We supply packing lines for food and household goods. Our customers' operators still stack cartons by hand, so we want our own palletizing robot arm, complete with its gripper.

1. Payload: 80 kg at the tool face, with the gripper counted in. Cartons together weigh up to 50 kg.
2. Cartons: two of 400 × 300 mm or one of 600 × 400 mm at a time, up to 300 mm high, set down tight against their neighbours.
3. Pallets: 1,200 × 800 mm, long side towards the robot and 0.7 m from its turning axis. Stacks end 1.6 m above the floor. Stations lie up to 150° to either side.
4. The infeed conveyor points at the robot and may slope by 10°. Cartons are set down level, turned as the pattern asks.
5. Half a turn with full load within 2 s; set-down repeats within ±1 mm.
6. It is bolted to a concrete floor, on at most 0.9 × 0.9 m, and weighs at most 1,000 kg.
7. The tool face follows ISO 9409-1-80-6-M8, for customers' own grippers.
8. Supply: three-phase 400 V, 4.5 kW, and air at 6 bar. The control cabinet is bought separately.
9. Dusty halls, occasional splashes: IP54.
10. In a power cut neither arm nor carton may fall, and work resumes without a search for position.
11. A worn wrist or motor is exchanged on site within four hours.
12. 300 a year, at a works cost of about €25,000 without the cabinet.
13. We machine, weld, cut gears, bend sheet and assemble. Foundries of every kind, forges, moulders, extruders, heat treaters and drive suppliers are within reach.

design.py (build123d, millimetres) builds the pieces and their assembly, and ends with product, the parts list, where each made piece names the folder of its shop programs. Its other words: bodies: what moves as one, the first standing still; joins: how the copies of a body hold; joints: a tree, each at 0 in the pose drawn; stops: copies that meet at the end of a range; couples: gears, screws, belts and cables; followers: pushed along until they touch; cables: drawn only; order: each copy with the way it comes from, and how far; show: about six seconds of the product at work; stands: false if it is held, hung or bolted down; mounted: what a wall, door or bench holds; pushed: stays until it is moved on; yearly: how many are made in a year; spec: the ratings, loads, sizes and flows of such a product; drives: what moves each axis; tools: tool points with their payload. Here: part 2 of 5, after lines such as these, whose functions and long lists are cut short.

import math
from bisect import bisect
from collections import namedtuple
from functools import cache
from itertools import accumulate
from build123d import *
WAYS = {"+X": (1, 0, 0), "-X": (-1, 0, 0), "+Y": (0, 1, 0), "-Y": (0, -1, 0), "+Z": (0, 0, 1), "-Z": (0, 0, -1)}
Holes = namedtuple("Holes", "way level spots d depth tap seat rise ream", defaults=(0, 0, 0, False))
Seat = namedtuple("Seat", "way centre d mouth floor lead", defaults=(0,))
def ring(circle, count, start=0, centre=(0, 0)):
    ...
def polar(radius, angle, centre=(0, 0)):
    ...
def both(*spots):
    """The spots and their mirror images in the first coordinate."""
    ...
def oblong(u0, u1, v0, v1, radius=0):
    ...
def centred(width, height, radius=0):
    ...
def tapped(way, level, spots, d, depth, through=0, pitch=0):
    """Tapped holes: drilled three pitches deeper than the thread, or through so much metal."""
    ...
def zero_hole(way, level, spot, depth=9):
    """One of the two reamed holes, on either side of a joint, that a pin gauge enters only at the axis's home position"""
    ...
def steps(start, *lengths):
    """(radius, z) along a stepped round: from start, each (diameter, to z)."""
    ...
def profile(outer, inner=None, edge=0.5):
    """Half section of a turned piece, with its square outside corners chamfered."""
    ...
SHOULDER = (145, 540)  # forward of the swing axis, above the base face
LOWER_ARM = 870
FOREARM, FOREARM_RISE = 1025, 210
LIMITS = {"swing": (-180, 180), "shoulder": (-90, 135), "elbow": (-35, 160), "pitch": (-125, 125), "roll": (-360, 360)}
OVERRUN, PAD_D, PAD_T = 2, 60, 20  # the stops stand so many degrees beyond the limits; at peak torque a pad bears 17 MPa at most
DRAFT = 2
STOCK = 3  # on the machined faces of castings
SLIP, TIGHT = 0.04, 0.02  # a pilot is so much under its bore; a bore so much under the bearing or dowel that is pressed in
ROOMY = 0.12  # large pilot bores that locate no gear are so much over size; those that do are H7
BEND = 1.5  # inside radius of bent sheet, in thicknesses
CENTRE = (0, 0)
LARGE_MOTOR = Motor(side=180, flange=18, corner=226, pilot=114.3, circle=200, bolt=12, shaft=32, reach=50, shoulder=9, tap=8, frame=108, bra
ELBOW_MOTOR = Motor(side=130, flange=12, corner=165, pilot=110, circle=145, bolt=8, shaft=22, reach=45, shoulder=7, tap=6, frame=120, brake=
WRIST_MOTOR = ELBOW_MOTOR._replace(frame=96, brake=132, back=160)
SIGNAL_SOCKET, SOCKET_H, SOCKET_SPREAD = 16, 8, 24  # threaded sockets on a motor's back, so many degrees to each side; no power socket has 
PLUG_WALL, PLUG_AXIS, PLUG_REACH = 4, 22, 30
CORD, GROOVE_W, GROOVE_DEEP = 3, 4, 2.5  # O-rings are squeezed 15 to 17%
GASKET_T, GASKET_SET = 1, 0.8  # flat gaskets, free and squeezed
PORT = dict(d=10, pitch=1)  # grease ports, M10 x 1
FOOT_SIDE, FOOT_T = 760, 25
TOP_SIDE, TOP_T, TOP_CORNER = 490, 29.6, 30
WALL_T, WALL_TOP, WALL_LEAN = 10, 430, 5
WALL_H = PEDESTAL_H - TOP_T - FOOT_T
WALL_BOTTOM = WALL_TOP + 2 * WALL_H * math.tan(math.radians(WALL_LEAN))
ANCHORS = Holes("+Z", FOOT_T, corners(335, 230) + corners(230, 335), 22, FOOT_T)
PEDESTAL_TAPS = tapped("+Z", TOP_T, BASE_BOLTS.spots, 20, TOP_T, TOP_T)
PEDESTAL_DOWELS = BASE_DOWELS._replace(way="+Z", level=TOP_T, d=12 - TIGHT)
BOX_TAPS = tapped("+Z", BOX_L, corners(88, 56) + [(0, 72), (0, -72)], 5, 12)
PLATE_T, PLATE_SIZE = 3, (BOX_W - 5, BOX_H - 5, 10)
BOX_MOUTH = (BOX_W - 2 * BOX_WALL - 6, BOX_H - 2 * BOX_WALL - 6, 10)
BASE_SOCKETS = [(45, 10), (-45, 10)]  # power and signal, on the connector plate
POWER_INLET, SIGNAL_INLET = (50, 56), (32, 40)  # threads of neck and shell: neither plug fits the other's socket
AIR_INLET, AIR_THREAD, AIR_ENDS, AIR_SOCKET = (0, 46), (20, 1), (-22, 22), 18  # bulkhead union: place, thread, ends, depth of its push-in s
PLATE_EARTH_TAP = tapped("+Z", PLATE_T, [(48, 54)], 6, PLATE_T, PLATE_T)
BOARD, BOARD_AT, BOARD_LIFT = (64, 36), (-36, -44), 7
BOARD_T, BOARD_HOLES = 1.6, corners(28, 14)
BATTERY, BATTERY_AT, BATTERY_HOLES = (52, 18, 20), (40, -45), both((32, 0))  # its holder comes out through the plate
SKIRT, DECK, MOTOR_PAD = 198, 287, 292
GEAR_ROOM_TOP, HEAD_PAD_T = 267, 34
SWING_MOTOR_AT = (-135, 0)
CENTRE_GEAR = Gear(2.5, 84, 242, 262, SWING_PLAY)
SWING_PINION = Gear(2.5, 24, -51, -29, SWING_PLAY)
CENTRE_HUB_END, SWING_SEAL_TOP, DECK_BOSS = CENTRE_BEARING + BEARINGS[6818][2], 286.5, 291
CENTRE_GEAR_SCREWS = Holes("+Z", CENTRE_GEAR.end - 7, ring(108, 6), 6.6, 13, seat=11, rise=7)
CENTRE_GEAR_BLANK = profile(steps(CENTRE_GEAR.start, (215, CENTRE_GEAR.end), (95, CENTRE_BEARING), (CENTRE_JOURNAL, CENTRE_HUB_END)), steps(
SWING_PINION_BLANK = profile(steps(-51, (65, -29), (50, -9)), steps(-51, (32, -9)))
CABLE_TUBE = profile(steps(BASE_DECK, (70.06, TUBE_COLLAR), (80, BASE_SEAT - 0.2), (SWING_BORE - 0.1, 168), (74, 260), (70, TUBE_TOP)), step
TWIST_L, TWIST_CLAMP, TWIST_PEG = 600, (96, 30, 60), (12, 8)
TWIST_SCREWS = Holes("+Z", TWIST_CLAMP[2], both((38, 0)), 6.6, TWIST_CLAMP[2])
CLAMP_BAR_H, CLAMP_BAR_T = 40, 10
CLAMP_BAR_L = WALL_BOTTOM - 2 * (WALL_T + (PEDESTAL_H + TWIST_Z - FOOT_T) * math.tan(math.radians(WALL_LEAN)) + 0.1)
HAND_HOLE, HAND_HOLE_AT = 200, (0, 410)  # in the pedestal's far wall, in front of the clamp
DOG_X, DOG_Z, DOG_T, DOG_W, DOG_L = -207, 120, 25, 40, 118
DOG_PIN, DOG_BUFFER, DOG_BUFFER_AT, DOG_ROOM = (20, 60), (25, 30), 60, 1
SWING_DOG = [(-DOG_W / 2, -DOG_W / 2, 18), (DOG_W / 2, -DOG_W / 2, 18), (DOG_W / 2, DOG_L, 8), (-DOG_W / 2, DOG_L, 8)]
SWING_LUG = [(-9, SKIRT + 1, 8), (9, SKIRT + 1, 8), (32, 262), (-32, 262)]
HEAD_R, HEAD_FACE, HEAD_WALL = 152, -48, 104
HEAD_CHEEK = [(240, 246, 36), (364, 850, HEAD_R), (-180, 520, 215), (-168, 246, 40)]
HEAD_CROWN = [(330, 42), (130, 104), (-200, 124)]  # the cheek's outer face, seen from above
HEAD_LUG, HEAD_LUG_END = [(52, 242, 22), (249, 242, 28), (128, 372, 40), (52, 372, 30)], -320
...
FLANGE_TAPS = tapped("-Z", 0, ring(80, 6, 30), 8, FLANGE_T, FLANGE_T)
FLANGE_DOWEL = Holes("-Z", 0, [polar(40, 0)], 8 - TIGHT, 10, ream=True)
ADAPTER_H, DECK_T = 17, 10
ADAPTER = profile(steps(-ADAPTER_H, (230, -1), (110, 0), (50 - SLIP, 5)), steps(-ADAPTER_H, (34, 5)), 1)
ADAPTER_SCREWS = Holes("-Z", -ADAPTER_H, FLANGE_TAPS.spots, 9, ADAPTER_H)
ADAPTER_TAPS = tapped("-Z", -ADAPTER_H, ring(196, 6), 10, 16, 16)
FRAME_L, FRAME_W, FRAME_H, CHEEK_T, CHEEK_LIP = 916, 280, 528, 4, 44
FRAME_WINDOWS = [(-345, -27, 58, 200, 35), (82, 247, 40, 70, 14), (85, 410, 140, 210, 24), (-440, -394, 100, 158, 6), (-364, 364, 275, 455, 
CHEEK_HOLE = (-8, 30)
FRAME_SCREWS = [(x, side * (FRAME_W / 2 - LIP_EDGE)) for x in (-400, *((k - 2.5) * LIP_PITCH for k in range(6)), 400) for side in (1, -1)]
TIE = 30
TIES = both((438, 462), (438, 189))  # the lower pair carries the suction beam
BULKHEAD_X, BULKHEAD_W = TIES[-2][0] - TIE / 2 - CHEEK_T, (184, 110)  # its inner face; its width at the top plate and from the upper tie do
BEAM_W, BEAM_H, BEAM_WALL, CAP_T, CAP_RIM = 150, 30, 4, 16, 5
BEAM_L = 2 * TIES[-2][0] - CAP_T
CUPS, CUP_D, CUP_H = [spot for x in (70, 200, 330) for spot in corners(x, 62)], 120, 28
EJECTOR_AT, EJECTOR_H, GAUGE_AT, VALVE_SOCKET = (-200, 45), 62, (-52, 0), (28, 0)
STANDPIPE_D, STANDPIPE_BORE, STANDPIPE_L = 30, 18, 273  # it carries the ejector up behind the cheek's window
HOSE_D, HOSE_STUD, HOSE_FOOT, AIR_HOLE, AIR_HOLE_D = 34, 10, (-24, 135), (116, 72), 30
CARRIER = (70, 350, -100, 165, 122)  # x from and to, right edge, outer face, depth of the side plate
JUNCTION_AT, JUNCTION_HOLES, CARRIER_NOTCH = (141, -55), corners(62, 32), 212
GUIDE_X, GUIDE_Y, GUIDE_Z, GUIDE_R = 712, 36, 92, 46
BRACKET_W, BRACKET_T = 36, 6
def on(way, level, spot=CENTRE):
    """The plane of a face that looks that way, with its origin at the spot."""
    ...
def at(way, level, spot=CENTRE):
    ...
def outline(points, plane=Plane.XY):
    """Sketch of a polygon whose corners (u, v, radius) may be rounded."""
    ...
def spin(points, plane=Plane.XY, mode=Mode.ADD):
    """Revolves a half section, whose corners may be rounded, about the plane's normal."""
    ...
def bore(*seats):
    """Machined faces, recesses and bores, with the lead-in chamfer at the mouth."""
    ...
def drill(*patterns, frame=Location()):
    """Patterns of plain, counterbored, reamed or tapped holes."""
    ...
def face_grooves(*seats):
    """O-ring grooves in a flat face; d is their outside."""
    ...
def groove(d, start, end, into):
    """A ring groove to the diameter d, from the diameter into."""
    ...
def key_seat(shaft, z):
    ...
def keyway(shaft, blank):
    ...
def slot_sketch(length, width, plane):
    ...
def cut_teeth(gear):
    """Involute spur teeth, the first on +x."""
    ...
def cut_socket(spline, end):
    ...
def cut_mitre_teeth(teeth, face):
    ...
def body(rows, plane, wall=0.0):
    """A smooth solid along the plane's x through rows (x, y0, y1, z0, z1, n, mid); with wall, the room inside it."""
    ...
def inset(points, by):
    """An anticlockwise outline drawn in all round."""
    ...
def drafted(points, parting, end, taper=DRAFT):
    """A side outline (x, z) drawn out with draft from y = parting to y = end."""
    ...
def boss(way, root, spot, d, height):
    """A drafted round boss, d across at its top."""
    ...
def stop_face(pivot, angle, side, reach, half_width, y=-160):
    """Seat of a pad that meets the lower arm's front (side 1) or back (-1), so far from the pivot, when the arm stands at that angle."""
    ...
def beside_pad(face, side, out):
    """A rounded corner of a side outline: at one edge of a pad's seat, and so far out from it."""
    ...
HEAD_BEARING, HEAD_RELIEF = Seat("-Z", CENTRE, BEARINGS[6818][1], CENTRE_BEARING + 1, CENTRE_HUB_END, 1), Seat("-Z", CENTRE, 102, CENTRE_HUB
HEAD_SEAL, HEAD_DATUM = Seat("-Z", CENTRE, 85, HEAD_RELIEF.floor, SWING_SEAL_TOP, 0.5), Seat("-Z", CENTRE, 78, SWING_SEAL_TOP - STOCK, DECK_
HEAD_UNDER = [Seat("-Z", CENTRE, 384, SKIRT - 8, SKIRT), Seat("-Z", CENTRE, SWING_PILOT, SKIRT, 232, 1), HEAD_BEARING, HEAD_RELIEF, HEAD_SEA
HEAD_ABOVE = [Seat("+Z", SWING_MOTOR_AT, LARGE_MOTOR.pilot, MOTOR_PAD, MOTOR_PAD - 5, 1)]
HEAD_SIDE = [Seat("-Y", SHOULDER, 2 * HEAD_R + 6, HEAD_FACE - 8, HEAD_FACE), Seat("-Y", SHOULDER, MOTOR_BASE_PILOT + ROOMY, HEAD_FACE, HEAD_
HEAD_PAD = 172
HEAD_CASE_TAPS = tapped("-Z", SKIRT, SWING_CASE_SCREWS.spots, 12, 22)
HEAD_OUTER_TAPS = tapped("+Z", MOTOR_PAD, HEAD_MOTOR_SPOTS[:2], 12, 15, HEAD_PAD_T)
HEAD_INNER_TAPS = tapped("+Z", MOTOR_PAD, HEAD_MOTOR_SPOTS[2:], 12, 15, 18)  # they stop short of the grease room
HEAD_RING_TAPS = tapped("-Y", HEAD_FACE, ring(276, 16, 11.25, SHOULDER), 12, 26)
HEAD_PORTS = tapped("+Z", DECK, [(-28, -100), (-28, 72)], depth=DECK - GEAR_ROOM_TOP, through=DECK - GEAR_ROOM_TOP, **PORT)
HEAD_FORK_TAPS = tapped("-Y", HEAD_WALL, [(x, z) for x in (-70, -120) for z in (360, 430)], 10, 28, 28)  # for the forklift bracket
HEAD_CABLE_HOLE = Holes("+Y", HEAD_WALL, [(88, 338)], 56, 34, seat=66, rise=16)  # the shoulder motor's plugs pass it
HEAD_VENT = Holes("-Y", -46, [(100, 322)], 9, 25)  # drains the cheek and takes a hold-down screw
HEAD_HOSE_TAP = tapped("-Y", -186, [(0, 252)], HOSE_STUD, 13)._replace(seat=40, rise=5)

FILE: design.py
HEAD_CLAMP_TAP = tapped("-X", 58, [(-250, 306)], 6, 12)._replace(seat=50, rise=3)
HEAD_LEAD_TAP = tapped("+Z", DECK, [(-100, -119)], 6, 12)
DRAIN_THREAD = (24, 1.5)
HEAD_DRAIN, HEAD_DRAIN_TURN = tapped("+X", 184, [(0, 250)], DRAIN_THREAD[0], 16, 70, DRAIN_THREAD[1])._replace(seat=44, rise=7), Rot(0, 0, 55)
HEAD_ZEROS = [zero_hole("+Y", 189, (0, 208)), zero_hole("-Y", HEAD_FACE + 6, polar(*ZERO_LUG, SHOULDER), 24)]
PAD_TAP = tapped("+Z", 0, [CENTRE], 8, 13, 22)._replace(seat=PAD_D + 2, rise=6)
SHOULDER_STOPS = [stop_face(SHOULDER, LIMITS["shoulder"][1] + OVERRUN, 1, 195, 114), stop_face(SHOULDER, LIMITS["shoulder"][0] - OVERRUN, -1, 195, 126)]


@cache
def head_skin():
    with BuildPart() as bay:  # room for the swing motor and the harness, behind the shoulder ring
        extrude(outline([(-260, -80), (58, -80), (58, HEAD_WALL, 12), (-260, HEAD_WALL)], Plane.XY.offset(DECK - 6)), 440)
        spin([(0, -90), (HEAD_R - 4, -90), (HEAD_R - 4, 0), (HEAD_R - 22, 110), (0, 110)], on("+Y", 0, SHOULDER), Mode.SUBTRACT)
    with BuildPart() as skin:
        drafted(HEAD_CHEEK, 0, 135, taper=9.5)
        with BuildSketch(Plane.XY.offset(200)):
            with BuildLine():
                ThreePointArc(*HEAD_CROWN)
                Polyline(HEAD_CROWN[2], (HEAD_CROWN[2][0], -10), (HEAD_CROWN[0][0], -10), HEAD_CROWN[0])
            make_face()
        extrude(amount=520, mode=Mode.INTERSECT)
        fillet(skin.faces().sort_by(Axis.Y)[-1].edges(), 12)
        drafted(HEAD_CHEEK, 0, HEAD_FACE + 4)
        add(bay.part, mode=Mode.SUBTRACT)
        boss("-Y", 0, SHOULDER, 2 * HEAD_R - 5, STOCK - HEAD_FACE)
        spin([(0, SKIRT - STOCK), (188, SKIRT - STOCK), (190, DECK, 14), (0, DECK)])
        boss("+Z", DECK, CENTRE, 96, DECK_BOSS - DECK)
        extrude(outline(centred(HEAD_PAD, HEAD_PAD, 14), on("+Z", MOTOR_PAD - HEAD_PAD_T, SWING_MOTOR_AT)), HEAD_PAD_T + STOCK)
        with BuildPart(mode=Mode.PRIVATE) as lug:  # carries the forward stop and the harness
            drafted(HEAD_LUG, -20, HEAD_LUG_END, taper=1.2)
            fillet(lug.edges().group_by(Axis.Y)[0], 12)
        add(lug.part)
        post = SHOULDER_STOPS[1].position
        boss("+Z", DECK - 24, (post.X, post.Y), PAD_D, post.Z + 2 - DECK + 24)
        extrude(outline(SWING_LUG, on("+X", 180)), DOG_T / 2 + DOG_ROOM - DOG_X + 3 - 180)
        radius, angle = ZERO_LUG
        extrude(outline(oblong(HEAD_R - 20, radius + 12, -13, 13, 10), Plane(at("-Y", HEAD_ZEROS[1].level, SHOULDER) * Rot(0, 0, angle))), -HEAD_ZEROS[1].depth)
    return skin.part


@cache
def head_rooms():
    with BuildPart() as rooms:
        spin([(0, 160), (147, 160), (147, 235), (120, 235, 4), (118, GEAR_ROOM_TOP, 5), (72, GEAR_ROOM_TOP), (70, HEAD_BEARING.mouth),
              *steps(HEAD_BEARING.mouth, *((seat.d - 2 * STOCK, seat.floor - STOCK) for seat in (HEAD_BEARING, HEAD_SEAL)), (HEAD_DATUM.d - 2 * STOCK, 300)), (0, 300)])
        spin(oblong(0, 37, 234, 300), on("+Z", 0, SWING_MOTOR_AT))
        spin([(0, -80), (115.5, -80), (116.5, 150), (0, 150)], on("+Y", 0, SHOULDER))
        extrude(outline([(50, -22), (226, -22, 14), (218, 56, 14), (120, 82, 60), (50, 90)], Plane.XY.offset(DECK + 6)), 108)
        extrude(outline([(80, GEAR_ROOM_TOP + 11, 6), (180, GEAR_ROOM_TOP + 11, 8), (116, 346, 12), (80, 346, 6)], on("-Y", -46)), 324)
    return rooms.part


def make_turning_head():
    with BuildPart() as head:
        add(head_skin())
        add(head_rooms(), mode=Mode.SUBTRACT)
        extrude(outline(centred(HEAD_PAD + 4, HEAD_PAD + 4), on("+Z", MOTOR_PAD, SWING_MOTOR_AT)), 2 * STOCK, mode=Mode.SUBTRACT)
        bore(*HEAD_UNDER, *HEAD_ABOVE, *HEAD_SIDE)
        drill(HEAD_CASE_TAPS, HEAD_INNER_TAPS, HEAD_OUTER_TAPS, HEAD_RING_TAPS, HEAD_PORTS, HEAD_FORK_TAPS, HEAD_CABLE_HOLE, HEAD_VENT, HEAD_HOSE_TAP, HEAD_CLAMP_TAP, HEAD_LEAD_TAP, *HEAD_ZEROS)
        drill(HEAD_DRAIN, frame=HEAD_DRAIN_TURN)
        for face in SHOULDER_STOPS:
            drill(PAD_TAP, frame=face)
    return head.part


ARM_PLANE = Plane((0, 0, 0), x_dir=(0, 0, 1), z_dir=(0, 1, 0))
ELBOW_ON_ARM = (0, LOWER_ARM)
ARM_SEATS = [Seat("+Y", CENTRE, SHOULDER_OUT_D + ROOMY, -193, -SHOULDER_STACK[4], 1), Seat("+Y", ELBOW_ON_ARM, ELBOW_OUT_D + ROOMY, -223, -ELBOW_STACK[4], 1)]
ARM_GROOVES = [seat._replace(d=d, mouth=seat.floor, floor=seat.floor - GROOVE_DEEP) for seat, d in zip(ARM_SEATS, (150, 125))]  # inside the screws
ARM_PADS = [Seat("-Y", spot, d, taps.level - 2 * STOCK, taps.level) for taps, d in zip((DUCT_TAPS, *ARM_CLAMP_TAPS), (26, 44, 44)) for spot in taps.spots]
ELBOW_ZERO = zero_hole("+Y", ELBOW_NEAR - 4, (100, -90), ELBOW_NEAR - 4 - ELBOW_PARTING)  # home is with the forearm square to the arm
ARM_ZEROS = [zero_hole("+Y", -72, polar(*ZERO_LUG), 14), zero_hole("+Y", -190, (ELBOW_ZERO.spots[0][0], LOWER_ARM + ELBOW_ZERO.spots[0][1]), 14)]


@cache
def arm_hollows():
    """What the two reducers and their housings take out of the arm's inner side."""
    with BuildPart() as hollows:
        spin([(0, -202), (62, -202, 2), (65, -193), (131, -193, 2), (133, -153), (157, -153, ARM_BLEND), (161, -50), (0, -50)], on("+Y", 0))
        spin([(0, -231), (52, -231, 2), (55, -223), (104, -223, 2), (105.5, -193), (129, -193, ARM_BLEND), (133, -95), (0, -95)], on("+Y", 0, ELBOW_ON_ARM))
        extrude(outline([(-50, 0), (-50, ARM_LEDGE), (-153, ARM_LEDGE, ARM_BLEND), (-153, 0)], on("+X", 0)), 150, both=True)
        extrude(outline([(-95, 0), (-190, 0), (-190, -ARM_LEDGE, ARM_BLEND), (-95, -ARM_LEDGE)], on("+X", 0, ELBOW_ON_ARM)), 128, both=True)
    return hollows.part


@cache
def arm_skin():
    with BuildPart() as skin:
        add(body(ARM_ROWS, ARM_PLANE))
        with Locations(Pos(0, -98, 590) * Rot(10, 0, 0)):  # scoop under the elbow
            add(Solid.make_sphere(1).transform_geometry(Matrix([[52, 0, 0, 0], [0, 18, 0, 0], [0, 0, 115, 0]])), mode=Mode.SUBTRACT)
        spin([(0, ARM_OUTER[0]), (146, ARM_OUTER[0], 24), (151, ARM_PARTING), (150, -153), (0, -153)], on("+Y", 0))
        spin([(0, ARM_OUTER[1]), (114, ARM_OUTER[1], 20), (119, -190), (0, -190)], on("+Y", 0, ELBOW_ON_ARM))
        for spot in DUCT_TAPS.spots:
            boss("-Y", -195, spot, 20, STOCK - DUCT_Y - 195)
        for tap in ARM_CLAMP_TAPS:
            boss("-Y", -195, tap.spots[0], 40, STOCK - tap.level - 195)
        boss("+Y", -100, ARM_ZEROS[0].spots[0], 24, ARM_ZEROS[0].level + 100)
        for end in (-150, -232):
            drafted(HORN, ARM_PARTING, end, taper=1.1)
        add(arm_hollows(), mode=Mode.SUBTRACT)
    return skin.part


@cache
def arm_room():
    with BuildPart() as room:
        add(body([(*row[:6], (row[3] + row[4]) / 2) for row in ARM_ROWS], ARM_PLANE, ARM_WALL))
        bore(Seat("+Y", CENTRE, 356, 0, -260), Seat("+Y", ELBOW_ON_ARM, 300, 0, -260))
        for z in ARM_CORE_HOLES:
            boss("-Y", ARM_PARTING, (0, z), 52, 95)
    return room.part


def make_lower_arm():
    with BuildPart() as arm:
        add(arm_skin())
        add(arm_room(), mode=Mode.SUBTRACT)
        split(bisect_by=on("+Z", ARM_FLAT))
        bore(*ARM_SEATS, *ARM_PADS)
        face_grooves(*ARM_GROOVES)
        drill(SHOULDER_OUT_SCREWS, ELBOW_OUT_SCREWS, DUCT_TAPS, *ARM_CLAMP_TAPS, ARM_SPARE_TAP, *ARM_PORTS, *ARM_ZEROS)
    return arm.part


SHAFTS = (0, FOREARM_RISE)
MOTOR_SPOTS = [(y, z + FOREARM_RISE) for y, z in WRIST_MOTORS]
ELBOW_RIGHT = [Seat("-Y", CENTRE, 2 * ELBOW_R + 2, -ELBOW_STACK[1] - 8, -ELBOW_STACK[1]), Seat("-Y", CENTRE, ELBOW_PILOT, -ELBOW_STACK[1], -122, 1), Seat("-Y", CENTRE, 50, -122, -115, 0.5),
               Seat("-Y", CENTRE, 42, -115, ELBOW_MOTOR_FACE + STOCK + 1, 0.5)]
ELBOW_LEFT = [Seat("+Y", CENTRE, 170, ELBOW_MOTOR_FACE + 6, ELBOW_MOTOR_FACE), Seat("+Y", CENTRE, ELBOW_MOTOR.pilot, ELBOW_MOTOR_FACE, ELBOW_MOTOR_FACE - 5, 1)]
ELBOW_REAR = [Seat("-X", spot, WRIST_MOTOR.pilot, CASE_REAR, CASE_REAR + 5, 1) for spot in MOTOR_SPOTS]
ELBOW_FRONT = [Seat("+X", SHAFTS, 28, CASE_FLOOR, 231.5, 0.5), Seat("+X", SHAFTS, 21, 231.5, 223)]
ELBOW_CASE_TAPS = tapped("-Y", -ELBOW_STACK[1], ELBOW_CASE_SCREWS.spots, 10, 24)
ELBOW_MOTOR_TAPS = tapped("+Y", ELBOW_MOTOR_FACE, ring(ELBOW_MOTOR.circle, 4, 45), 8, 15, 17)  # they stop short of the grease room
WRIST_MOTOR_TAPS = tapped("-X", CASE_REAR, [p for spot in MOTOR_SPOTS for p in ring(WRIST_MOTOR.circle, 4, 45, spot)], 8, 16)
ELBOW_PORTS = tapped("+Y", ELBOW_MOTOR_FACE, [(0, 76), (0, -76)], depth=22, through=22, **PORT)
CASE_PORTS = [tapped(way, level, [spot], depth=12, through=wall, **PORT)._replace(seat=18, rise=4)
              for way, level, spot, wall in (("-X", CASE_REAR, (0, 186), 26), ("-Y", -149, (265, 272), 42))]
ELBOW_WEB_TAPS = tapped("+Y", ELBOW_NEAR - 4, [(122, -58), (138, -14), (160, 22)], 10, 38, 38)  # for the shipping bracket
ELBOW_STOPS = [stop_face(CENTRE, 90 - LIMITS["elbow"][1] - OVERRUN, 1, -138, 120), stop_face(CENTRE, 180 - LIMITS["elbow"][0] + OVERRUN, -1, -HORN_REACH, 0, -180)]
PAD_EDGE, PAD_SUNK = PAD_D / 2 + 6, 4
# One wedge carries both pads: the lower arm's front meets the first, and its horn the second
ELBOW_LUG = [beside_pad(ELBOW_STOPS[k], side, out) for k, side, out in ((0, -1, PAD_SUNK), (0, 1, PAD_SUNK), (0, 1, -44), (1, -1, PAD_SUNK), (1, 1, PAD_SUNK))]
CASE_DOWELS = Holes("-X", CASE_FRONT, both((132, 92)), 8 - TIGHT, FOREARM_FLANGE, ream=True)
ELBOW_DOWELS = CASE_DOWELS._replace(way="+X", d=8, depth=14, spots=[(y, z + FOREARM_RISE) for y, z in CASE_DOWELS.spots])
MOTOR_PLATE = oblong(-160, 160, FOREARM_RISE - 30, 360)


@cache
def elbow_skin():
    with BuildPart() as skin:
        extrude(outline(CASE_OUTLINE, on("+X", CASE_REAR - STOCK, SHAFTS)), CASE_FRONT - CASE_REAR + 2 * STOCK)
        extrude(outline(oblong(CASE_REAR + 3, CASE_FRONT - 3, 12, 118, 10), Plane.XY.offset(325)), CARRIER_Z + STOCK - 325, taper=DRAFT)
        eye = [(-148, 90), (-20, 90), (-44, 196, 34), (-148, 196, 34)]  # lifting eye
        extrude(outline(eye, on("+X", CASE_REAR + 20, SHAFTS)), CASE_FRONT - CASE_REAR - 20 + STOCK)
        fillet(skin.edges().filter_by_position(Axis.X, CASE_REAR + 19, CASE_REAR + 21).filter_by_position(Axis.Z, 334, 420), 6)
        spin([(0, -ELBOW_STACK[1] - STOCK), (ELBOW_R - 3, -ELBOW_STACK[1] - STOCK), (ELBOW_R, ELBOW_PARTING), (ELBOW_R - 2, ELBOW_NEAR, 14), (0, ELBOW_NEAR)], on("+Y", 0))
        with BuildPart(mode=Mode.PRIVATE) as web:
            drafted(ELBOW_WEB, ELBOW_PARTING, ELBOW_NEAR - 4)
            fillet(web.edges().group_by(Axis.Y)[-1], 4)
        add(web.part)
        loft([outline(points, on("-Y", y)) for y, points in ELBOW_HAUNCH.items()], ruled=True)
        drafted(ELBOW_BLOCK, ELBOW_PARTING, -146)
        drafted(ELBOW_LUG, ELBOW_PARTING, -216, taper=1.1)
    return skin.part


@cache
def elbow_rooms():
    with BuildPart() as rooms:
        spin([(0, ELBOW_MOTOR_FACE + STOCK), (89, ELBOW_MOTOR_FACE + STOCK, 3), (92, -30), (0, -30)], on("+Y", 0))
        spin([(0, -170), (98.5, -170), (97, -122 - STOCK), (0, -122 - STOCK)], on("+Y", 0))
        loft([outline(points, on("-Y", y)) for y, points in NECK_ROOM.items()], ruled=True)
        extrude(outline(NECK_TONGUE, on("-Y", -52)), 60)
        for hole in NECK_CORE_HOLES:
            spin(oblong(0, hole.d / 2, 0, abs(hole.mouth - hole.floor)), on(hole.way, hole.floor, hole.centre))
    return rooms.part


@cache
def gear_room():
    with BuildPart() as room:
        with BuildSketch(on("+X", CASE_FLOOR, SHAFTS)):
            Circle(52)
            with Locations(*WRIST_MOTORS):
                Circle(48)
            with Locations((0, 54)):
                Rectangle(140, 64)
        extrude(amount=90)
        with BuildSketch(on("+X", CASE_REAR - 30)):
            with Locations(*MOTOR_SPOTS):
                Circle(41)
        extrude(amount=60)
        spin(oblong(0, 24, CASE_REAR - 30, CASE_FLOOR + 90), on("+X", 0, (-92, FOREARM_RISE + 152)))
    return room.part


def make_elbow_housing():
    with BuildPart() as housing:
        add(elbow_skin())
        add([elbow_rooms(), gear_room()], mode=Mode.SUBTRACT)
        split(bisect_by=on("-X", CASE_FRONT))
        extrude(outline(MOTOR_PLATE, on("+X", CASE_REAR - 2 * STOCK)), 2 * STOCK, mode=Mode.SUBTRACT)
        extrude(outline(oblong(CASE_REAR, CASE_FRONT, 0, 130), Plane.XY.offset(CARRIER_Z)), 2 * STOCK, mode=Mode.SUBTRACT)
        bore(*ELBOW_RIGHT, *ELBOW_LEFT, *ELBOW_REAR, *ELBOW_FRONT)
        drill(ELBOW_CASE_TAPS, ELBOW_MOTOR_TAPS, WRIST_MOTOR_TAPS, ELBOW_PORTS, *CASE_PORTS, ELBOW_WEB_TAPS, FOREARM_SCREWS, CARRIER_TAPS, ELBOW_DOWELS, ELBOW_ZERO)
        for face in ELBOW_STOPS:
            drill(PAD_TAP, frame=face)
    return housing.part


FOREARM_PLANE = Plane((0, 0, 0), x_dir=(1, 0, 0), z_dir=(0, 1, 0))
FOREARM_REAR = [Seat("-X", CENTRE, 47 - TIGHT, CASE_FRONT, FOREARM - TUBE_BEARING, 0.5), Seat("-X", CENTRE, TUBE_SEAL[1], FOREARM - TUBE_BEARING, FOREARM - TUBE_SEALS[1], 0.3)]
FOREARM_GROOVE = Seat("-X", CENTRE, 49.5, FOREARM - TUBE_CIRCLIP - 1.85, FOREARM - TUBE_CIRCLIP)  # DIN 472 - 47
CORE_PLUG = 55
CORE_SEATS = [Seat("-X", spot, CORE_PLUG, CASE_FRONT, CASE_FRONT + 13, 0.5) for spot in WRIST_MOTORS]
FOREARM_FRONT = [Seat("+X", CENTRE, NECK_D, FOREARM_END, FOREARM_END - 6, 1), Seat("+X", CENTRE, TUBE_SEAL[1], FOREARM_END - 6, FOREARM_END - 13, 0.5)]
FOREARM_REAR_TAPS = tapped("-X", CASE_FRONT, CASE_SPOTS, 8, 20)
FOREARM_FRONT_TAPS = tapped("+X", FOREARM_END, WRIST_SCREWS.spots, 8, 20)
COLLAR_DOWELS = WRIST_DOWELS._replace(way="+X", level=FOREARM_END, d=8 - TIGHT, depth=14)
GUARD_Y, GUARD = 74, [(694, -24, 6), (800, -36, 6), (886, -50, 6), (886, 14, 6), (800, 32, 6), (694, 38, 6)]  # hose guard
GUARD_PAD = oblong(698, 800, -16, 30, 10)
GUARD_TAPS = tapped("+Y", GUARD_Y, [(GUIDE_X, 19), (GUIDE_X, -5), (784, 7)], 6, 14)


@cache
def forearm_skin():
    with BuildPart() as skin:
        extrude(outline(CASE_OUTLINE, on("+X", CASE_FRONT - STOCK)), FOREARM_FLANGE + STOCK)
        fillet(skin.edges().group_by(Axis.X)[-1], 12)
        add(body(FOREARM_ROWS, FOREARM_PLANE))
        spin([(0, COLLAR_FROM - 30), (50, COLLAR_FROM - 30), (COLLAR_D / 2, COLLAR_FROM, 20), (COLLAR_D / 2, FOREARM_END + STOCK), (0, FOREARM_END + STOCK)], on("+X", 0))
        drafted(GUARD_PAD, 47, GUARD_Y)
    return skin.part

@cache
def forearm_room():
    with BuildPart() as room:
        add(body(FOREARM_ROWS, FOREARM_PLANE, FOREARM_WALL))
        split(bisect_by=on("+X", CASE_FRONT + 26))
        spin(oblong(0, 20.5, CASE_FRONT - 45, FOREARM_END + 45), on("+X", 0))
        spin([(0, 820), (42, 820), (40, FOREARM_END - 22, 8), (0, FOREARM_END - 22)], on("+X", 0))
        for spot in WRIST_MOTORS:
            spin(oblong(0, CORE_PLUG / 2 - STOCK, CASE_FRONT - 45, CASE_FRONT + 30), on("+X", 0, spot))
    return room.part


def make_forearm():
    with BuildPart() as forearm:
        add(forearm_skin())
        add(forearm_room(), mode=Mode.SUBTRACT)
        split(bisect_by=on("+X", CASE_FRONT))
        split(bisect_by=on("-X", FOREARM_END))
        bore(*FOREARM_REAR, FOREARM_GROOVE, *CORE_SEATS, *FOREARM_FRONT)
        drill(FOREARM_REAR_TAPS, FOREARM_FRONT_TAPS, GUARD_TAPS, CASE_DOWELS, COLLAR_DOWELS)
    return forearm.part


NOSE_FLANGE_D, NOSE_FACED_D = 130, 94
NOSE_REAR = [Seat("-X", CENTRE, 62, -NOSE - 5, -NECK_SHIMS[0], 1)]
NECK_GROOVE = Seat("-X", CENTRE, 65, -NECK_SHIMS[1] - SHIM - 2.15, -NECK_SHIMS[1] - SHIM)  # DIN 472 - 62
NOSE_RIGHT = [Seat("-Y", CENTRE, 110, -BARREL - 6, -BARREL), Seat("-Y", CENTRE, PITCH_SPIGOT, -BARREL, 5 - BARREL, 0.5)]
NOSE_LEFT = [Seat("+Y", CENTRE, 100, BARREL + 6, BARREL), Seat("+Y", CENTRE, CARTRIDGE_SEAT, BARREL, 24, 0.5)]
NOSE_PITCH_TAPS = tapped("-Y", -BARREL, PITCH_OUT_SCREWS.spots, 10, 16.5)
NOSE_DOWELS = PITCH_OUT_DOWELS._replace(way="-Y", level=-BARREL, spots=PITCH_OUT_DOWELS.spots[:1], d=8 - TIGHT)
NOSE_CARTRIDGE_TAPS = tapped("+Y", BARREL, CARTRIDGE_SCREWS.spots, 5, 12.5, 21)
NOSE_PORTS = [tapped(way, side * 45, [(0, -6)], depth=10, through=16, **PORT)._replace(seat=18, rise=3) for way, side in (("+Z", 1), ("-Z", -1))]
NOSE_ZERO = zero_hole("+Z", 45, (0, 33), 8)


@cache
def wrist_base_skin():
    with BuildPart() as skin:
        spin([(0, -NOSE - 5 - STOCK), (41, -NOSE - 5 - STOCK), (41.5, -NOSE - STOCK, 2), (NOSE_FLANGE_D / 2, -NOSE - STOCK), (NOSE_FLANGE_D / 2, 15 - NOSE, 2),
              (NECK_D / 2, 15.5 - NOSE, 5), (NECK_D / 2, 0), (0, 0)], on("+X", 0))
        spin([(0, -BARREL - STOCK), (49, -BARREL - STOCK), (47, 0), (43, BARREL + STOCK), (0, BARREL + STOCK)], on("+Y", 0))
    return skin.part


@cache
def wrist_base_room():
    with BuildPart() as room:
        spin(oblong(0, 28, -NOSE - 45, 0), on("+X", 0))
        spin([(0, -80), (28.5, -80), (28.5, -20), (31, -14), (31, 29, 12), (17, 29), (17, 80), (0, 80)], on("+Y", 0))
    return room.part


def make_wrist_base():
    with BuildPart() as nose:
        add(wrist_base_skin())
        add(wrist_base_room(), mode=Mode.SUBTRACT)
        split(bisect_by=on("+X", -NOSE - 5))
        spin(oblong(NECK_SPIGOT / 2, 70, -NOSE - 6, -NOSE), on("+X", 0), Mode.SUBTRACT)
        spin(oblong(NOSE_FACED_D / 2, 70, 0, STOCK), on("+X", WRIST_SCREWS.level), Mode.SUBTRACT)
        bore(*NOSE_REAR, NECK_GROOVE, *NOSE_RIGHT, *NOSE_LEFT)
        drill(WRIST_SCREWS, NOSE_PITCH_TAPS, NOSE_DOWELS, NOSE_CARTRIDGE_TAPS, WRIST_DOWELS, *NOSE_PORTS, NOSE_ZERO)
    return nose.part


CROSS = (0, -CROSS_DROP)
FORK_FOOT = -CROSS_DROP - ROLL_STACK[1]
FORK_RIGHT = [Seat("-Y", CENTRE, PITCH_PILOT, -PITCH_STACK[1], 1 - CHEEK_IN, 1)]
FORK_LEFT = [Seat("+Y", CENTRE, CHEEK_ROOM_D - 3, CHEEK_FLOOR + 6, CHEEK_FLOOR), Seat("+Y", CROSS, CHEEK_ROOM_D - 3, CHEEK_FLOOR + 6, CHEEK_FLOOR),
             Seat("+Y", CENTRE, 85 - TIGHT, CHEEK_FLOOR, FORK_BEARING, 0.5), Seat("+Y", CENTRE, FORK_SEAL[1], FORK_BEARING, CHEEK_IN - 1, 0.5),
             Seat("+Y", CROSS, 61, CHEEK_FLOOR, BARREL), Seat("+Y", CROSS, CARTRIDGE_SEAT, BARREL, 8, 0.5)]
FORK_FACED = oblong(-110, 110, -132, 110)  # the pitch reducer's face ends above the bell
FORK_UNDER = [Seat("-Z", CENTRE, ROLL_FLANGE_D + 6, FORK_FOOT - 10, FORK_FOOT), Seat("-Z", CENTRE, ROLL_PILOT, FORK_FOOT, 1 - CROSS_DROP - ROLL_BACK[1], 1)]
FORK_PITCH_TAPS = tapped("-Y", -PITCH_STACK[1], PITCH_CASE_SCREWS.spots, 6, 17)
FORK_DOWELS = PITCH_CASE_DOWELS._replace(way="-Y", level=-PITCH_STACK[1], spots=PITCH_CASE_DOWELS.spots[:1], d=6 - TIGHT, depth=15)
FORK_CARTRIDGE_TAPS = tapped("+Y", BARREL, ring(50, 4, 45, CROSS), 5, 12.5)
FORK_ROLL_TAPS = tapped("-Z", FORK_FOOT, ROLL_CASE_SCREWS.spots, 6, 14, 15.5)
FORK_PORTS = [tapped(way, side * 32, [(0, -89)], depth=9, through=16, **PORT)._replace(seat=17, rise=4) for way, side in (("+X", 1), ("-X", -1))]
FORK_ZEROS = [zero_hole("+X", 62, (58, 0)), zero_hole("-X", -FORK_DRUM_D / 2, (0, -111), 6)]


@cache
def wrist_fork_skin():
    with BuildPart() as skin:
        boss("-Y", -CHEEK_IN, CENTRE, 170, PITCH_STACK[1] + STOCK - CHEEK_IN)
        drafted([(-36, -128, 10), (36, -128, 10), (76, -30), (-76, -30)], -CHEEK_IN, -PITCH_STACK[1] - STOCK)
        drafted(CHEEK, CHEEK_IN, CHEEK_OUT + STOCK, taper=1.2)
        spin([(0, -50), (27, -50), (27, 22), (35, 30), (35, 50), (0, 50)], on("+Y", 0, CROSS))
        spin([(0, FORK_FOOT - STOCK), (FORK_BELL[-1][0], FORK_FOOT - STOCK), *FORK_BELL[::-1], (FORK_DRUM_D / 2, -102, 8), (34, -100, 6), (26, -84), (0, -84)])
        for port in FORK_PORTS:
            boss(port.way, 0, port.spots[0], 24, abs(port.level) + 1.5)
    return skin.part


@cache
def wrist_fork_rooms():
    with BuildPart() as rooms:
        plane = Plane((0, CHEEK_FLOOR + 2, -CROSS_DROP / 2), x_dir=(0, 0, 1), z_dir=(0, 1, 0))
        extrude(slot_sketch(CROSS_DROP + CHEEK_ROOM_D, CHEEK_ROOM_D, plane), 60)
        spin(oblong(0, FORK_SEAL[1] / 2 - STOCK, CHEEK_IN - 1, 70), on("+Y", 0))
        spin([(0, -22), (21, -22, 4), (21, 24), (18, 27), (18, 70), (0, 70)], on("+Y", 0, CROSS))
        pilot, floor, drum = ROLL_PILOT / 2 - STOCK, FORK_UNDER[1].floor - STOCK, FORK_DRUM_D / 2 - FORK_DRUM_WALL
        spin([(0, -170), (pilot, -170), (pilot, floor), (drum, floor), (drum, -117, 4), (22.5, -117), (22.5, -90), (0, -90)])
        spin(oblong(0, PITCH_PILOT / 2 - STOCK, -100, -CHEEK_IN), on("+Y", 0))
    return rooms.part


def make_wrist_fork():
    with BuildPart() as fork:
        add(wrist_fork_skin())
        add(wrist_fork_rooms(), mode=Mode.SUBTRACT)
        extrude(outline(FORK_FACED, on("-Y", -PITCH_STACK[1])), STOCK + 1, mode=Mode.SUBTRACT)
        split(bisect_by=on("-Y", CHEEK_OUT))
        bore(*FORK_RIGHT, *FORK_LEFT, *FORK_UNDER)
        drill(FORK_PITCH_TAPS, FORK_DOWELS, FORK_CARTRIDGE_TAPS, FORK_ROLL_TAPS, CHEEK_TAPS, *FORK_PORTS, *FORK_ZEROS)
    return fork.part


# ---------------------------------------------------------------- gears, shafts and other turned pieces


def spur_gear(blank, gear, shaft):
    with BuildPart() as wheel:
        spin(blank)
        cut_teeth(gear)
        keyway(shaft, blank)
    return wheel.part


def make_centre_gear():
    with BuildPart() as wheel:
        spin(CENTRE_GEAR_BLANK)
        cut_teeth(CENTRE_GEAR)
        drill(CENTRE_GEAR_SCREWS)
    return wheel.part


def make_swing_pinion():
    return spur_gear(SWING_PINION_BLANK, SWING_PINION, LARGE_MOTOR.shaft)


def make_pitch_pinion():
    return spur_gear(PITCH_PINION_BLANK, PITCH_PINION, WRIST_MOTOR.shaft)


def make_roll_pinion():
    return spur_gear(ROLL_PINION_BLANK, ROLL_PINION, WRIST_MOTOR.shaft)


def make_pitch_gear():
    return spur_gear(PITCH_GEAR_BLANK, PITCH_GEAR, 30)


def make_roll_gear():
    return spur_gear(ROLL_GEAR_BLANK, ROLL_GEAR, 12)


@cache
def make_wrist_spur_gear():
    return spur_gear(WRIST_SPUR_BLANK, WRIST_SPUR, 12)


@cache
def make_small_mitre():
    with BuildPart() as gear:
        spin(SMALL_MITRE_BLANK)
        cut_mitre_teeth(*SMALL_MITRE)
        keyway(12, SMALL_MITRE_BLANK)
    return gear.part


def make_mitre_wheel():
    with BuildPart() as gear:
        spin(MITRE_WHEEL_BLANK)
        cut_mitre_teeth(*LARGE_MITRE)
        keyway(15, MITRE_WHEEL_BLANK)
    return gear.part


def make_mitre_pinion():
    with BuildPart() as gear:
        spin(MITRE_PINION_BLANK)
        spin(oblong(PINION_RELIEF[0] / 2, PINION_JOURNAL / 2, PINION_BEARINGS[0] - SHIM, PINION_RELIEF[1]))
        groove(*PINION_RELIEF, 42)
        groove(*CARTRIDGE_GROOVE, 26)
        groove(*CHIP_ROOM, 26)
        cut_socket(PITCH_SPLINE, PINION_END)
        cut_mitre_teeth(*LARGE_MITRE)
    return gear.part


def end_taps(shaft):
    return [tapped(way, end(z for _, z in shaft), [CENTRE], 5, 10) for way, end in (("-Z", min), ("+Z", max))]


def make_pitch_tube():
    with BuildPart() as tube:
        spin(PITCH_TUBE)
        groove(*TUBE_GROOVE, 32)
        groove(*TUBE_RUN_OUT, 33)
        cut_teeth(PITCH_SPLINE.teeth)
        key_seat(30, PITCH_GEAR_KEY)
    return tube.part


def make_roll_shaft():
    with BuildPart() as shaft:
        spin(ROLL_SHAFT)
        key_seat(12, ROLL_GEAR_KEY)
        drill(ROLL_SOCKET, end_taps(ROLL_SHAFT)[1])
        cut_socket(ROLL_SPLINE, ROLL_SOCKET_END)
    return shaft.part


def make_roll_stub():
    with BuildPart() as stub:
        spin(ROLL_STUB)
        groove(*STUB_RUN_OUT, 13)
        cut_teeth(ROLL_SPLINE.teeth)
        key_seat(12, MITRE_KEY)
        drill(end_taps(ROLL_STUB)[0])
    return stub.part


@cache
def make_mitre_shaft():
    with BuildPart() as shaft:
        spin(MITRE_SHAFT)
        key_seat(12, MITRE_KEY)
        key_seat(12, SPUR_KEY)
        drill(*end_taps(MITRE_SHAFT))
    return shaft.part


@cache
def make_bearing_cartridge():
    with BuildPart() as cartridge:
        spin(CARTRIDGE)
        groove(*CARTRIDGE_GROOVE, 26)
        drill(CARTRIDGE_SCREWS)
    return cartridge.part


def turned(points):
    with BuildPart() as piece:
        spin(points)
    return piece.part


def make_bearing_spacer():
    return turned(SPACER)


@cache
def make_outer_spacer():
    return turned(OUTER_SPACER)


def make_cable_tube():
    with BuildPart() as tube:
        spin(CABLE_TUBE)
        seal_groove("Tube")
    return tube.part


NUT_PINS = [Holes(way, 26 * sum(WAYS[way]), [(0, 7.5)], 4, 3.5) for way in ("+Y", "-Y")]  # for a pin spanner
NUT_LOCKS = [tapped(way, 26 * sum(WAYS[way]), [(0, 7.5)], 4, 7, 7) for way in ("+X", "-X")]


def make_bearing_nut():
    with BuildPart() as nut:
        spin(BEARING_NUT)
        drill(*NUT_PINS, *NUT_LOCKS)
    return nut.part


MOTOR_BASE_HOLES = SHOULDER_CASE_SCREWS._replace(level=SHOULDER_STACK[1], depth=SHOULDER_STACK[1] + HEAD_FACE)
MOTOR_BASE_TAPS = tapped("-Z", -SHOULDER_MOTOR_FACE, ring(LARGE_MOTOR.circle, 4, 45), 12, 15, 18)  # they stop short of the grease room
MOTOR_BASE_EYE, MOTOR_BASE_EYE_TURN = tapped("+X", 150, [(0, 78)], 10, 14), Rot(0, 0, 22.5)  # for a lifting eye
MOTOR_BASE_PORTS = tapped("-Z", -SHOULDER_MOTOR_FACE, ring(208, 2), depth=23, through=23, **PORT)


def make_shoulder_motor_base():
    with BuildPart() as base:
        spin(MOTOR_BASE)
        drill(MOTOR_BASE_HOLES, MOTOR_BASE_TAPS, MOTOR_BASE_PORTS)
        drill(MOTOR_BASE_EYE, frame=MOTOR_BASE_EYE_TURN)
    return base.part


# ---------------------------------------------------------------- wrist covers and flange

PITCH_COVER_HOLES = PITCH_CASE_SCREWS._replace(depth=10)
PITCH_COVER_PORTS = tapped("+Z", 114, ring(80, 2, 90), depth=12, through=12, **PORT)


def make_pitch_cover():
    with BuildPart() as cover:
        spin(PITCH_COVER)
        drill(PITCH_COVER_HOLES, PITCH_COVER_PORTS)
    return cover.part


SIDE_COVER, SIDE_COVER_EDGE = inset(CHEEK, 0.5), 3
SIDE_COVER_SCREWS = Holes("+Z", 5, CHEEK_TAPS.spots, 5.5, 5, seat=9.5, rise=5)
SIDE_COVER_PORTS = tapped("+Z", SIDE_COVER_T, both((32, -CROSS_DROP / 2)), depth=SIDE_COVER_T, through=SIDE_COVER_T, **PORT)


def make_side_cover():
    with BuildPart() as cover:
        extrude(outline(SIDE_COVER), SIDE_COVER_T)
        chamfer(cover.edges().group_by(Axis.Z)[-1], SIDE_COVER_EDGE)
        drill(SIDE_COVER_SCREWS, SIDE_COVER_PORTS)
    return cover.part


def make_side_gasket():
    with BuildPart() as gasket:
        extrude(outline(SIDE_COVER), GASKET_T)
        extrude(slot_sketch(CROSS_DROP + CHEEK_ROOM_D, CHEEK_ROOM_D, Plane((0, -CROSS_DROP / 2, 0), x_dir=(0, 1, 0))), GASKET_T, mode=Mode.SUBTRACT)
        drill(Holes("+Z", GASKET_T, CHEEK_TAPS.spots, 5.5, GASKET_T))
    return gasket.part


def make_tool_flange():
    with BuildPart() as flange:
        spin(TOOL_FLANGE)
        drill(FLANGE_SCREWS, FLANGE_TAPS, FLANGE_DOWEL, CARRIER_DOWEL, FLANGE_ZERO)
    return flange.part


# ---------------------------------------------------------------- plate and sheet


def through(thickness, spots, d):
    return Holes("+Z", thickness, spots, d, thickness)


def make_pedestal_foot():
    with BuildPart() as foot:
        with BuildSketch():
            RectangleRounded(FOOT_SIDE, FOOT_SIDE, 40)
            RectangleRounded(440, 440, 60, mode=Mode.SUBTRACT)
        extrude(amount=FOOT_T)
        drill(ANCHORS)
    return foot.part


@cache
def make_pedestal_wall():
    """One of four, each overlapping the edge of the next."""
    lean = math.radians(WALL_LEAN)
    slant, low, high = (WALL_H - WALL_T * math.sin(lean)) / math.cos(lean), WALL_BOTTOM / 2, WALL_TOP / 2
    with BuildPart() as wall:
        extrude(outline([(-low, 0), (low - WALL_T - 0.1, 0), (high - WALL_T - 0.1, slant), (-high, slant)]), WALL_T)
    return wall.part


def make_access_wall():
    with BuildPart() as wall:
        add(make_pedestal_wall())
        drill(through(WALL_T, [HAND_HOLE_AT], HAND_HOLE))
    return wall.part


CLAMP_BAR_HOLES = [tapped("+Z", CLAMP_BAR_T, TWIST_SCREWS.spots, 6, CLAMP_BAR_T, CLAMP_BAR_T), through(CLAMP_BAR_T, [CENTRE], TWIST_PEG[0] + 0.5)]


def make_clamp_bar():
    """Stands on edge between two walls of the pedestal; its ends lean with them."""
    low, high = ((CLAMP_BAR_L + side * CLAMP_BAR_H * math.tan(math.radians(WALL_LEAN))) / 2 for side in (1, -1))
    with BuildPart() as bar:
        extrude(outline([(-low, -CLAMP_BAR_H / 2), (low, -CLAMP_BAR_H / 2), (high, CLAMP_BAR_H / 2), (-high, CLAMP_BAR_H / 2)]), CLAMP_BAR_T)
        drill(*CLAMP_BAR_HOLES)
    return bar.part


def make_pedestal_top():
    with BuildPart() as top:
        with BuildSketch():
            RectangleRounded(TOP_SIDE, TOP_SIDE, TOP_CORNER)
            Circle(130, mode=Mode.SUBTRACT)
        extrude(amount=TOP_T)
        drill(PEDESTAL_TAPS, PEDESTAL_DOWELS)
    return top.part


DOG_EYE = through(DOG_T, [CENTRE], DOG_PIN[0] + 0.25)


def make_swing_dog():
    with BuildPart() as dog:
        extrude(outline(SWING_DOG), DOG_T)
        drill(DOG_EYE)
    return dog.part


STANDOFFS = [(BOARD_AT[0] + u, BOARD_AT[1] + v) for u, v in BOARD_HOLES]
PLATE_TAPS = [PLATE_EARTH_TAP, tapped("+Z", PLATE_T, [(BATTERY_AT[0] + u, BATTERY_AT[1]) for u, _ in BATTERY_HOLES], 3, PLATE_T, PLATE_T)]
PLATE_SCREWS = through(PLATE_T, BOX_TAPS.spots, 5.5)


def make_connector_plate():
    with BuildPart() as plate:
        with BuildSketch():
            RectangleRounded(*PLATE_SIZE)
            with Locations(BATTERY_AT):
                RectangleRounded(BATTERY[0] + 1, BATTERY[1] + 1, 2, mode=Mode.SUBTRACT)
        extrude(amount=PLATE_T)
        drill(PLATE_SCREWS, through(PLATE_T, STANDOFFS, 4.2), *PLATE_TAPS)
        drill(*(through(PLATE_T, [spot], d + 0.5) for spot, (d, _) in zip((*BASE_SOCKETS, AIR_INLET), (POWER_INLET, SIGNAL_INLET, AIR_THREAD))))
    return plate.part


def make_plate_gasket():
    with BuildPart() as gasket:
        with BuildSketch():
            RectangleRounded(*PLATE_SIZE)
            RectangleRounded(*BOX_MOUTH, mode=Mode.SUBTRACT)
        extrude(amount=GASKET_T)
        drill(through(GASKET_T, BOX_TAPS.spots, 5.5))
    return gasket.part


def make_battery_board():
    with BuildPart() as board:
        extrude(outline(centred(*BOARD)), BOARD_T)
        drill(through(BOARD_T, BOARD_HOLES, 3.2))
    return board.part


def angle_section(y_edge, y_outer, z_top, z_edge, thickness, x):
    """Section of a sheet with one bend: a level leg from y_edge, and a leg that hangs down at y_outer."""
    return outline([(y_edge, z_top), (y_edge, z_top - thickness), (y_outer - thickness, z_top - thickness, BEND * thickness), (y_outer - thickness, z_edge),
                    (y_outer, z_edge), (y_outer, z_top, (BEND + 1) * thickness)], on("+X", x))


CARRIER_SCREWS = through(PLATE_T, CARRIER_TAPS.spots, 9)
CLINCH_HOLES = through(PLATE_T, [(JUNCTION_AT[0] + u, JUNCTION_AT[1] + v) for u, v in JUNCTION_HOLES], 6.4)


def make_hose_carrier():
    x0, x1, right, outer, depth = CARRIER
    with BuildPart() as carrier:
        extrude(angle_section(right, outer, PLATE_T, PLATE_T - depth, PLATE_T, x0), x1 - x0)
        extrude(outline(oblong(CARRIER_NOTCH, x1 + 30, right - 30, 0, 12)), PLATE_T, mode=Mode.SUBTRACT)
        drill(CARRIER_SCREWS, CLINCH_HOLES)
    return carrier.part


def make_hose_guard():
    with BuildPart() as guard:
        extrude(outline(GUARD), PLATE_T)
        drill(through(PLATE_T, GUARD_TAPS.spots, 6.6))
    return guard.part


def make_guide_bracket():
    outer = GUARD_Y + PLATE_T + BRACKET_T
    with BuildPart() as bracket:
        extrude(angle_section(GUIDE_Y - 18, outer, GUIDE_Z, -24, BRACKET_T, -BRACKET_W / 2), BRACKET_W)
        drill(Holes("+Y", outer, [(0, z) for _, z in GUARD_TAPS.spots[:2]], 6.6, BRACKET_T), Holes("+Z", GUIDE_Z, [(0, GUIDE_Y)], 9, BRACKET_T))
    return bracket.part


DUCT_TIE_HOLES = Holes("+X", DUCT_W / 2, [(420, -30)], 9, DUCT_W)
DUCT_WINDOW = oblong(-48, 48, -32, 62, 24)  # the harness enters on the shoulder axis, and the grease plugs are reached here


def make_cable_cover():
    """A channel, drawn with its web on z = 0 and y along the arm; its flanges follow the arm's outer side."""
    side, r = DUCT_W / 2, BEND * DUCT_T
    with BuildPart() as cover:
        section_ = [(side, -90), (side, DUCT_T, r + DUCT_T), (-side, DUCT_T, r + DUCT_T), (-side, -90), (DUCT_T - side, -90), (DUCT_T - side, 0, r), (side - DUCT_T, 0, r), (side - DUCT_T, -90)]
        extrude(outline(section_, on("-Y", DUCT_TO)), DUCT_TO - DUCT_FROM)
        edge = [(DUCT_FROM, -100), (DUCT_TO, -100), (DUCT_TO, -64), (400, -84), (160, -86), (120, -49), (DUCT_FROM, -49)]
        extrude(outline(edge, on("+X", -side)), DUCT_W, mode=Mode.SUBTRACT)
        extrude(outline(DUCT_WINDOW), DUCT_T, mode=Mode.SUBTRACT)
        drill(through(DUCT_T, DUCT_TAPS.spots, 6.6), DUCT_TIE_HOLES)
    return cover.part


# ---------------------------------------------------------------- gripper

ADAPTER_DOWEL = FLANGE_DOWEL._replace(way="+Z", d=8)
DECK_SCREWS = Holes("-Z", 0, ADAPTER_TAPS.spots, 11, DECK_T)
LIP_SCREWS = Holes("-Z", -CHEEK_T, both((70, -28)), 9, CHEEK_T)  # a bulkhead is drawn with its inner face on y = 0
WEB_SCREWS = Holes("+Y", 0, both(*((35, -z) for _, z in TIES[::2])), 9, CHEEK_T)

DECK_TAPS = [tapped("+Z", DECK_T, FRAME_SCREWS + both(*((BULKHEAD_X - y, x) for x, y in LIP_SCREWS.spots)), 8, DECK_T, DECK_T), tapped("+Z", DECK_T, [HOSE_FOOT], HOSE_STUD, DECK_T, DECK_T)]
TIE_L = FRAME_W - 2 * CHEEK_T
TIE_TAPS = [tapped(way, side * TIE_L / 2, [CENTRE], 8, 20) for way, side in (("+Y", 1), ("-Y", -1))]
TIE_HOLES = Holes("+Z", TIE / 2, [(0, 60), (0, -60)], 9, TIE)
TIE_WEB_TAPS = tapped("+X", TIE / 2, [(y, 0) for y, _ in WEB_SCREWS.spots[:2]], 8, TIE, TIE)
CAP = (CAP_T, BEAM_W + 2 * CAP_RIM, BEAM_H + 2 * CAP_RIM)  # solid, so that no screw enters the vacuum
CAP_TAPS = tapped("+Z", CAP[2] / 2, TIE_HOLES.spots, 8, 18)
BEAM_HOLES = [Holes("+Z", 0, [EJECTOR_AT], STANDPIPE_BORE, BEAM_WALL), tapped("-Z", -BEAM_H, CUPS, 16, BEAM_WALL, BEAM_WALL, 1.5)]
STANDPIPE_TAP = tapped("+Z", STANDPIPE_L, [CENTRE], 20, 14, pitch=1.5)


def make_gripper_adapter():
    with BuildPart() as adapter:
        spin(ADAPTER)
        drill(ADAPTER_SCREWS, ADAPTER_TAPS, ADAPTER_DOWEL)
    return adapter.part


def make_gripper_top_plate():
    with BuildPart() as plate:
        with BuildSketch():
            RectangleRounded(FRAME_L + 20, FRAME_W + 20, 8)
            Circle(80, mode=Mode.SUBTRACT)
            with Locations(*both((285, 0))):
                RectangleRounded(280, 196, 30, mode=Mode.SUBTRACT)
        extrude(amount=DECK_T)
        drill(DECK_SCREWS, *DECK_TAPS, through(DECK_T, [AIR_HOLE], AIR_HOLE_D))
    return plate.part


@cache
def make_front_cheek():
    with BuildPart() as cheek:
        extrude(angle_section(FRAME_W / 2 - CHEEK_LIP, FRAME_W / 2, 0, -FRAME_H, CHEEK_T, -FRAME_L / 2), FRAME_L)
        for x0, x1, top, bottom, radius in FRAME_WINDOWS:
            extrude(outline(oblong(x0, x1, -bottom, -top, radius), on("-Y", FRAME_W / 2)), CHEEK_T, mode=Mode.SUBTRACT)
        drill(Holes("+Z", 0, FRAME_SCREWS[::2], 9, CHEEK_T), Holes("+Y", FRAME_W / 2, [(x, -z) for x, z in (*TIES, CHEEK_HOLE)], 9, CHEEK_T))
    return cheek.part


def make_rear_cheek():
    with BuildPart() as cheek:
        mirror(make_front_cheek(), about=Plane.XZ)
    return cheek.part


@cache
def make_frame_bulkhead():
    """Braces both ties of one end sideways against the top plate."""
    (top, bottom), (depth, waist) = BULKHEAD_W, (z + TIE / 2 for _, z in TIES[::2])
    with BuildPart() as bulkhead:
        extrude(angle_section(-CHEEK_LIP, 0, 0, -depth, CHEEK_T, -top / 2), top)
        for side in (1, -1):
            edge = [(side * top / 2, -40), (side * bottom / 2, -waist), (side * bottom / 2, -depth), (side * top / 2, -depth)]
            extrude(outline(edge, on("-Y", 0)), CHEEK_T, dir=(0, -1, 0), mode=Mode.SUBTRACT)
        drill(LIP_SCREWS, WEB_SCREWS)
    return bulkhead.part


@cache
def make_frame_tie():
    with BuildPart() as tie:
        Box(TIE, TIE_L, TIE)
        drill(*TIE_TAPS, TIE_HOLES, TIE_WEB_TAPS)
    return tie.part


def make_suction_beam():
    with BuildPart() as beam:
        with BuildSketch(on("+X", -BEAM_L / 2, (0, -BEAM_H / 2))):
            Rectangle(BEAM_W, BEAM_H)
            Rectangle(BEAM_W - 2 * BEAM_WALL, BEAM_H - 2 * BEAM_WALL, mode=Mode.SUBTRACT)
        extrude(amount=BEAM_L)
        drill(*BEAM_HOLES)
    return beam.part


def make_standpipe():
    with BuildPart() as pipe:
        spin(oblong(STANDPIPE_BORE / 2, STANDPIPE_D / 2, 0, STANDPIPE_L))
        drill(STANDPIPE_TAP)
    return pipe.part


@cache
def make_beam_cap():
    with BuildPart() as cap:
        Box(*CAP)
        drill(CAP_TAPS)
    return cap.part


# ---------------------------------------------------------------- bought: servo motors, with the flange on z = 0 and the shaft toward -z


def motor_screws(motor):
    return Holes("+Z", motor.flange, ring(motor.circle, 4, 45), motor.bolt * 1.125, motor.flange)


def motor_sockets(motor):
    """Thread and place: power and brake, then encoder."""
    return [(d, polar((motor.cap + d) / 2 + PLUG_WALL + 1, side * SOCKET_SPREAD)) for d, side in ((motor.socket, 1), (SIGNAL_SOCKET, -1))]


def shaft_tap(motor):
    return tapped("-Z", -motor.reach, [CENTRE], motor.tap, 2.5 * motor.tap)


def motor_key(motor):
    return -(motor.reach + motor.shoulder) / 2


@cache
def make_stator(motor):
    with BuildPart() as stator:
        for across, height in ((motor.corner, motor.flange), (motor.circle, motor.frame)):
            with BuildSketch():
                Rectangle(motor.side, motor.side)
                Circle(across / 2, mode=Mode.INTERSECT)
            extrude(amount=height)
        spin(profile(steps(-4, (motor.pilot - SLIP, 1))))
        spin(profile(steps(-4, (motor.shaft + 8.1, 20), (0.55 * motor.side + 1, motor.frame - 12), (20.1, motor.frame)), edge=0), mode=Mode.SUBTRACT)
        drill(motor_screws(motor)._replace(seat=2.6 * motor.bolt, rise=motor.frame))
    return stator.part
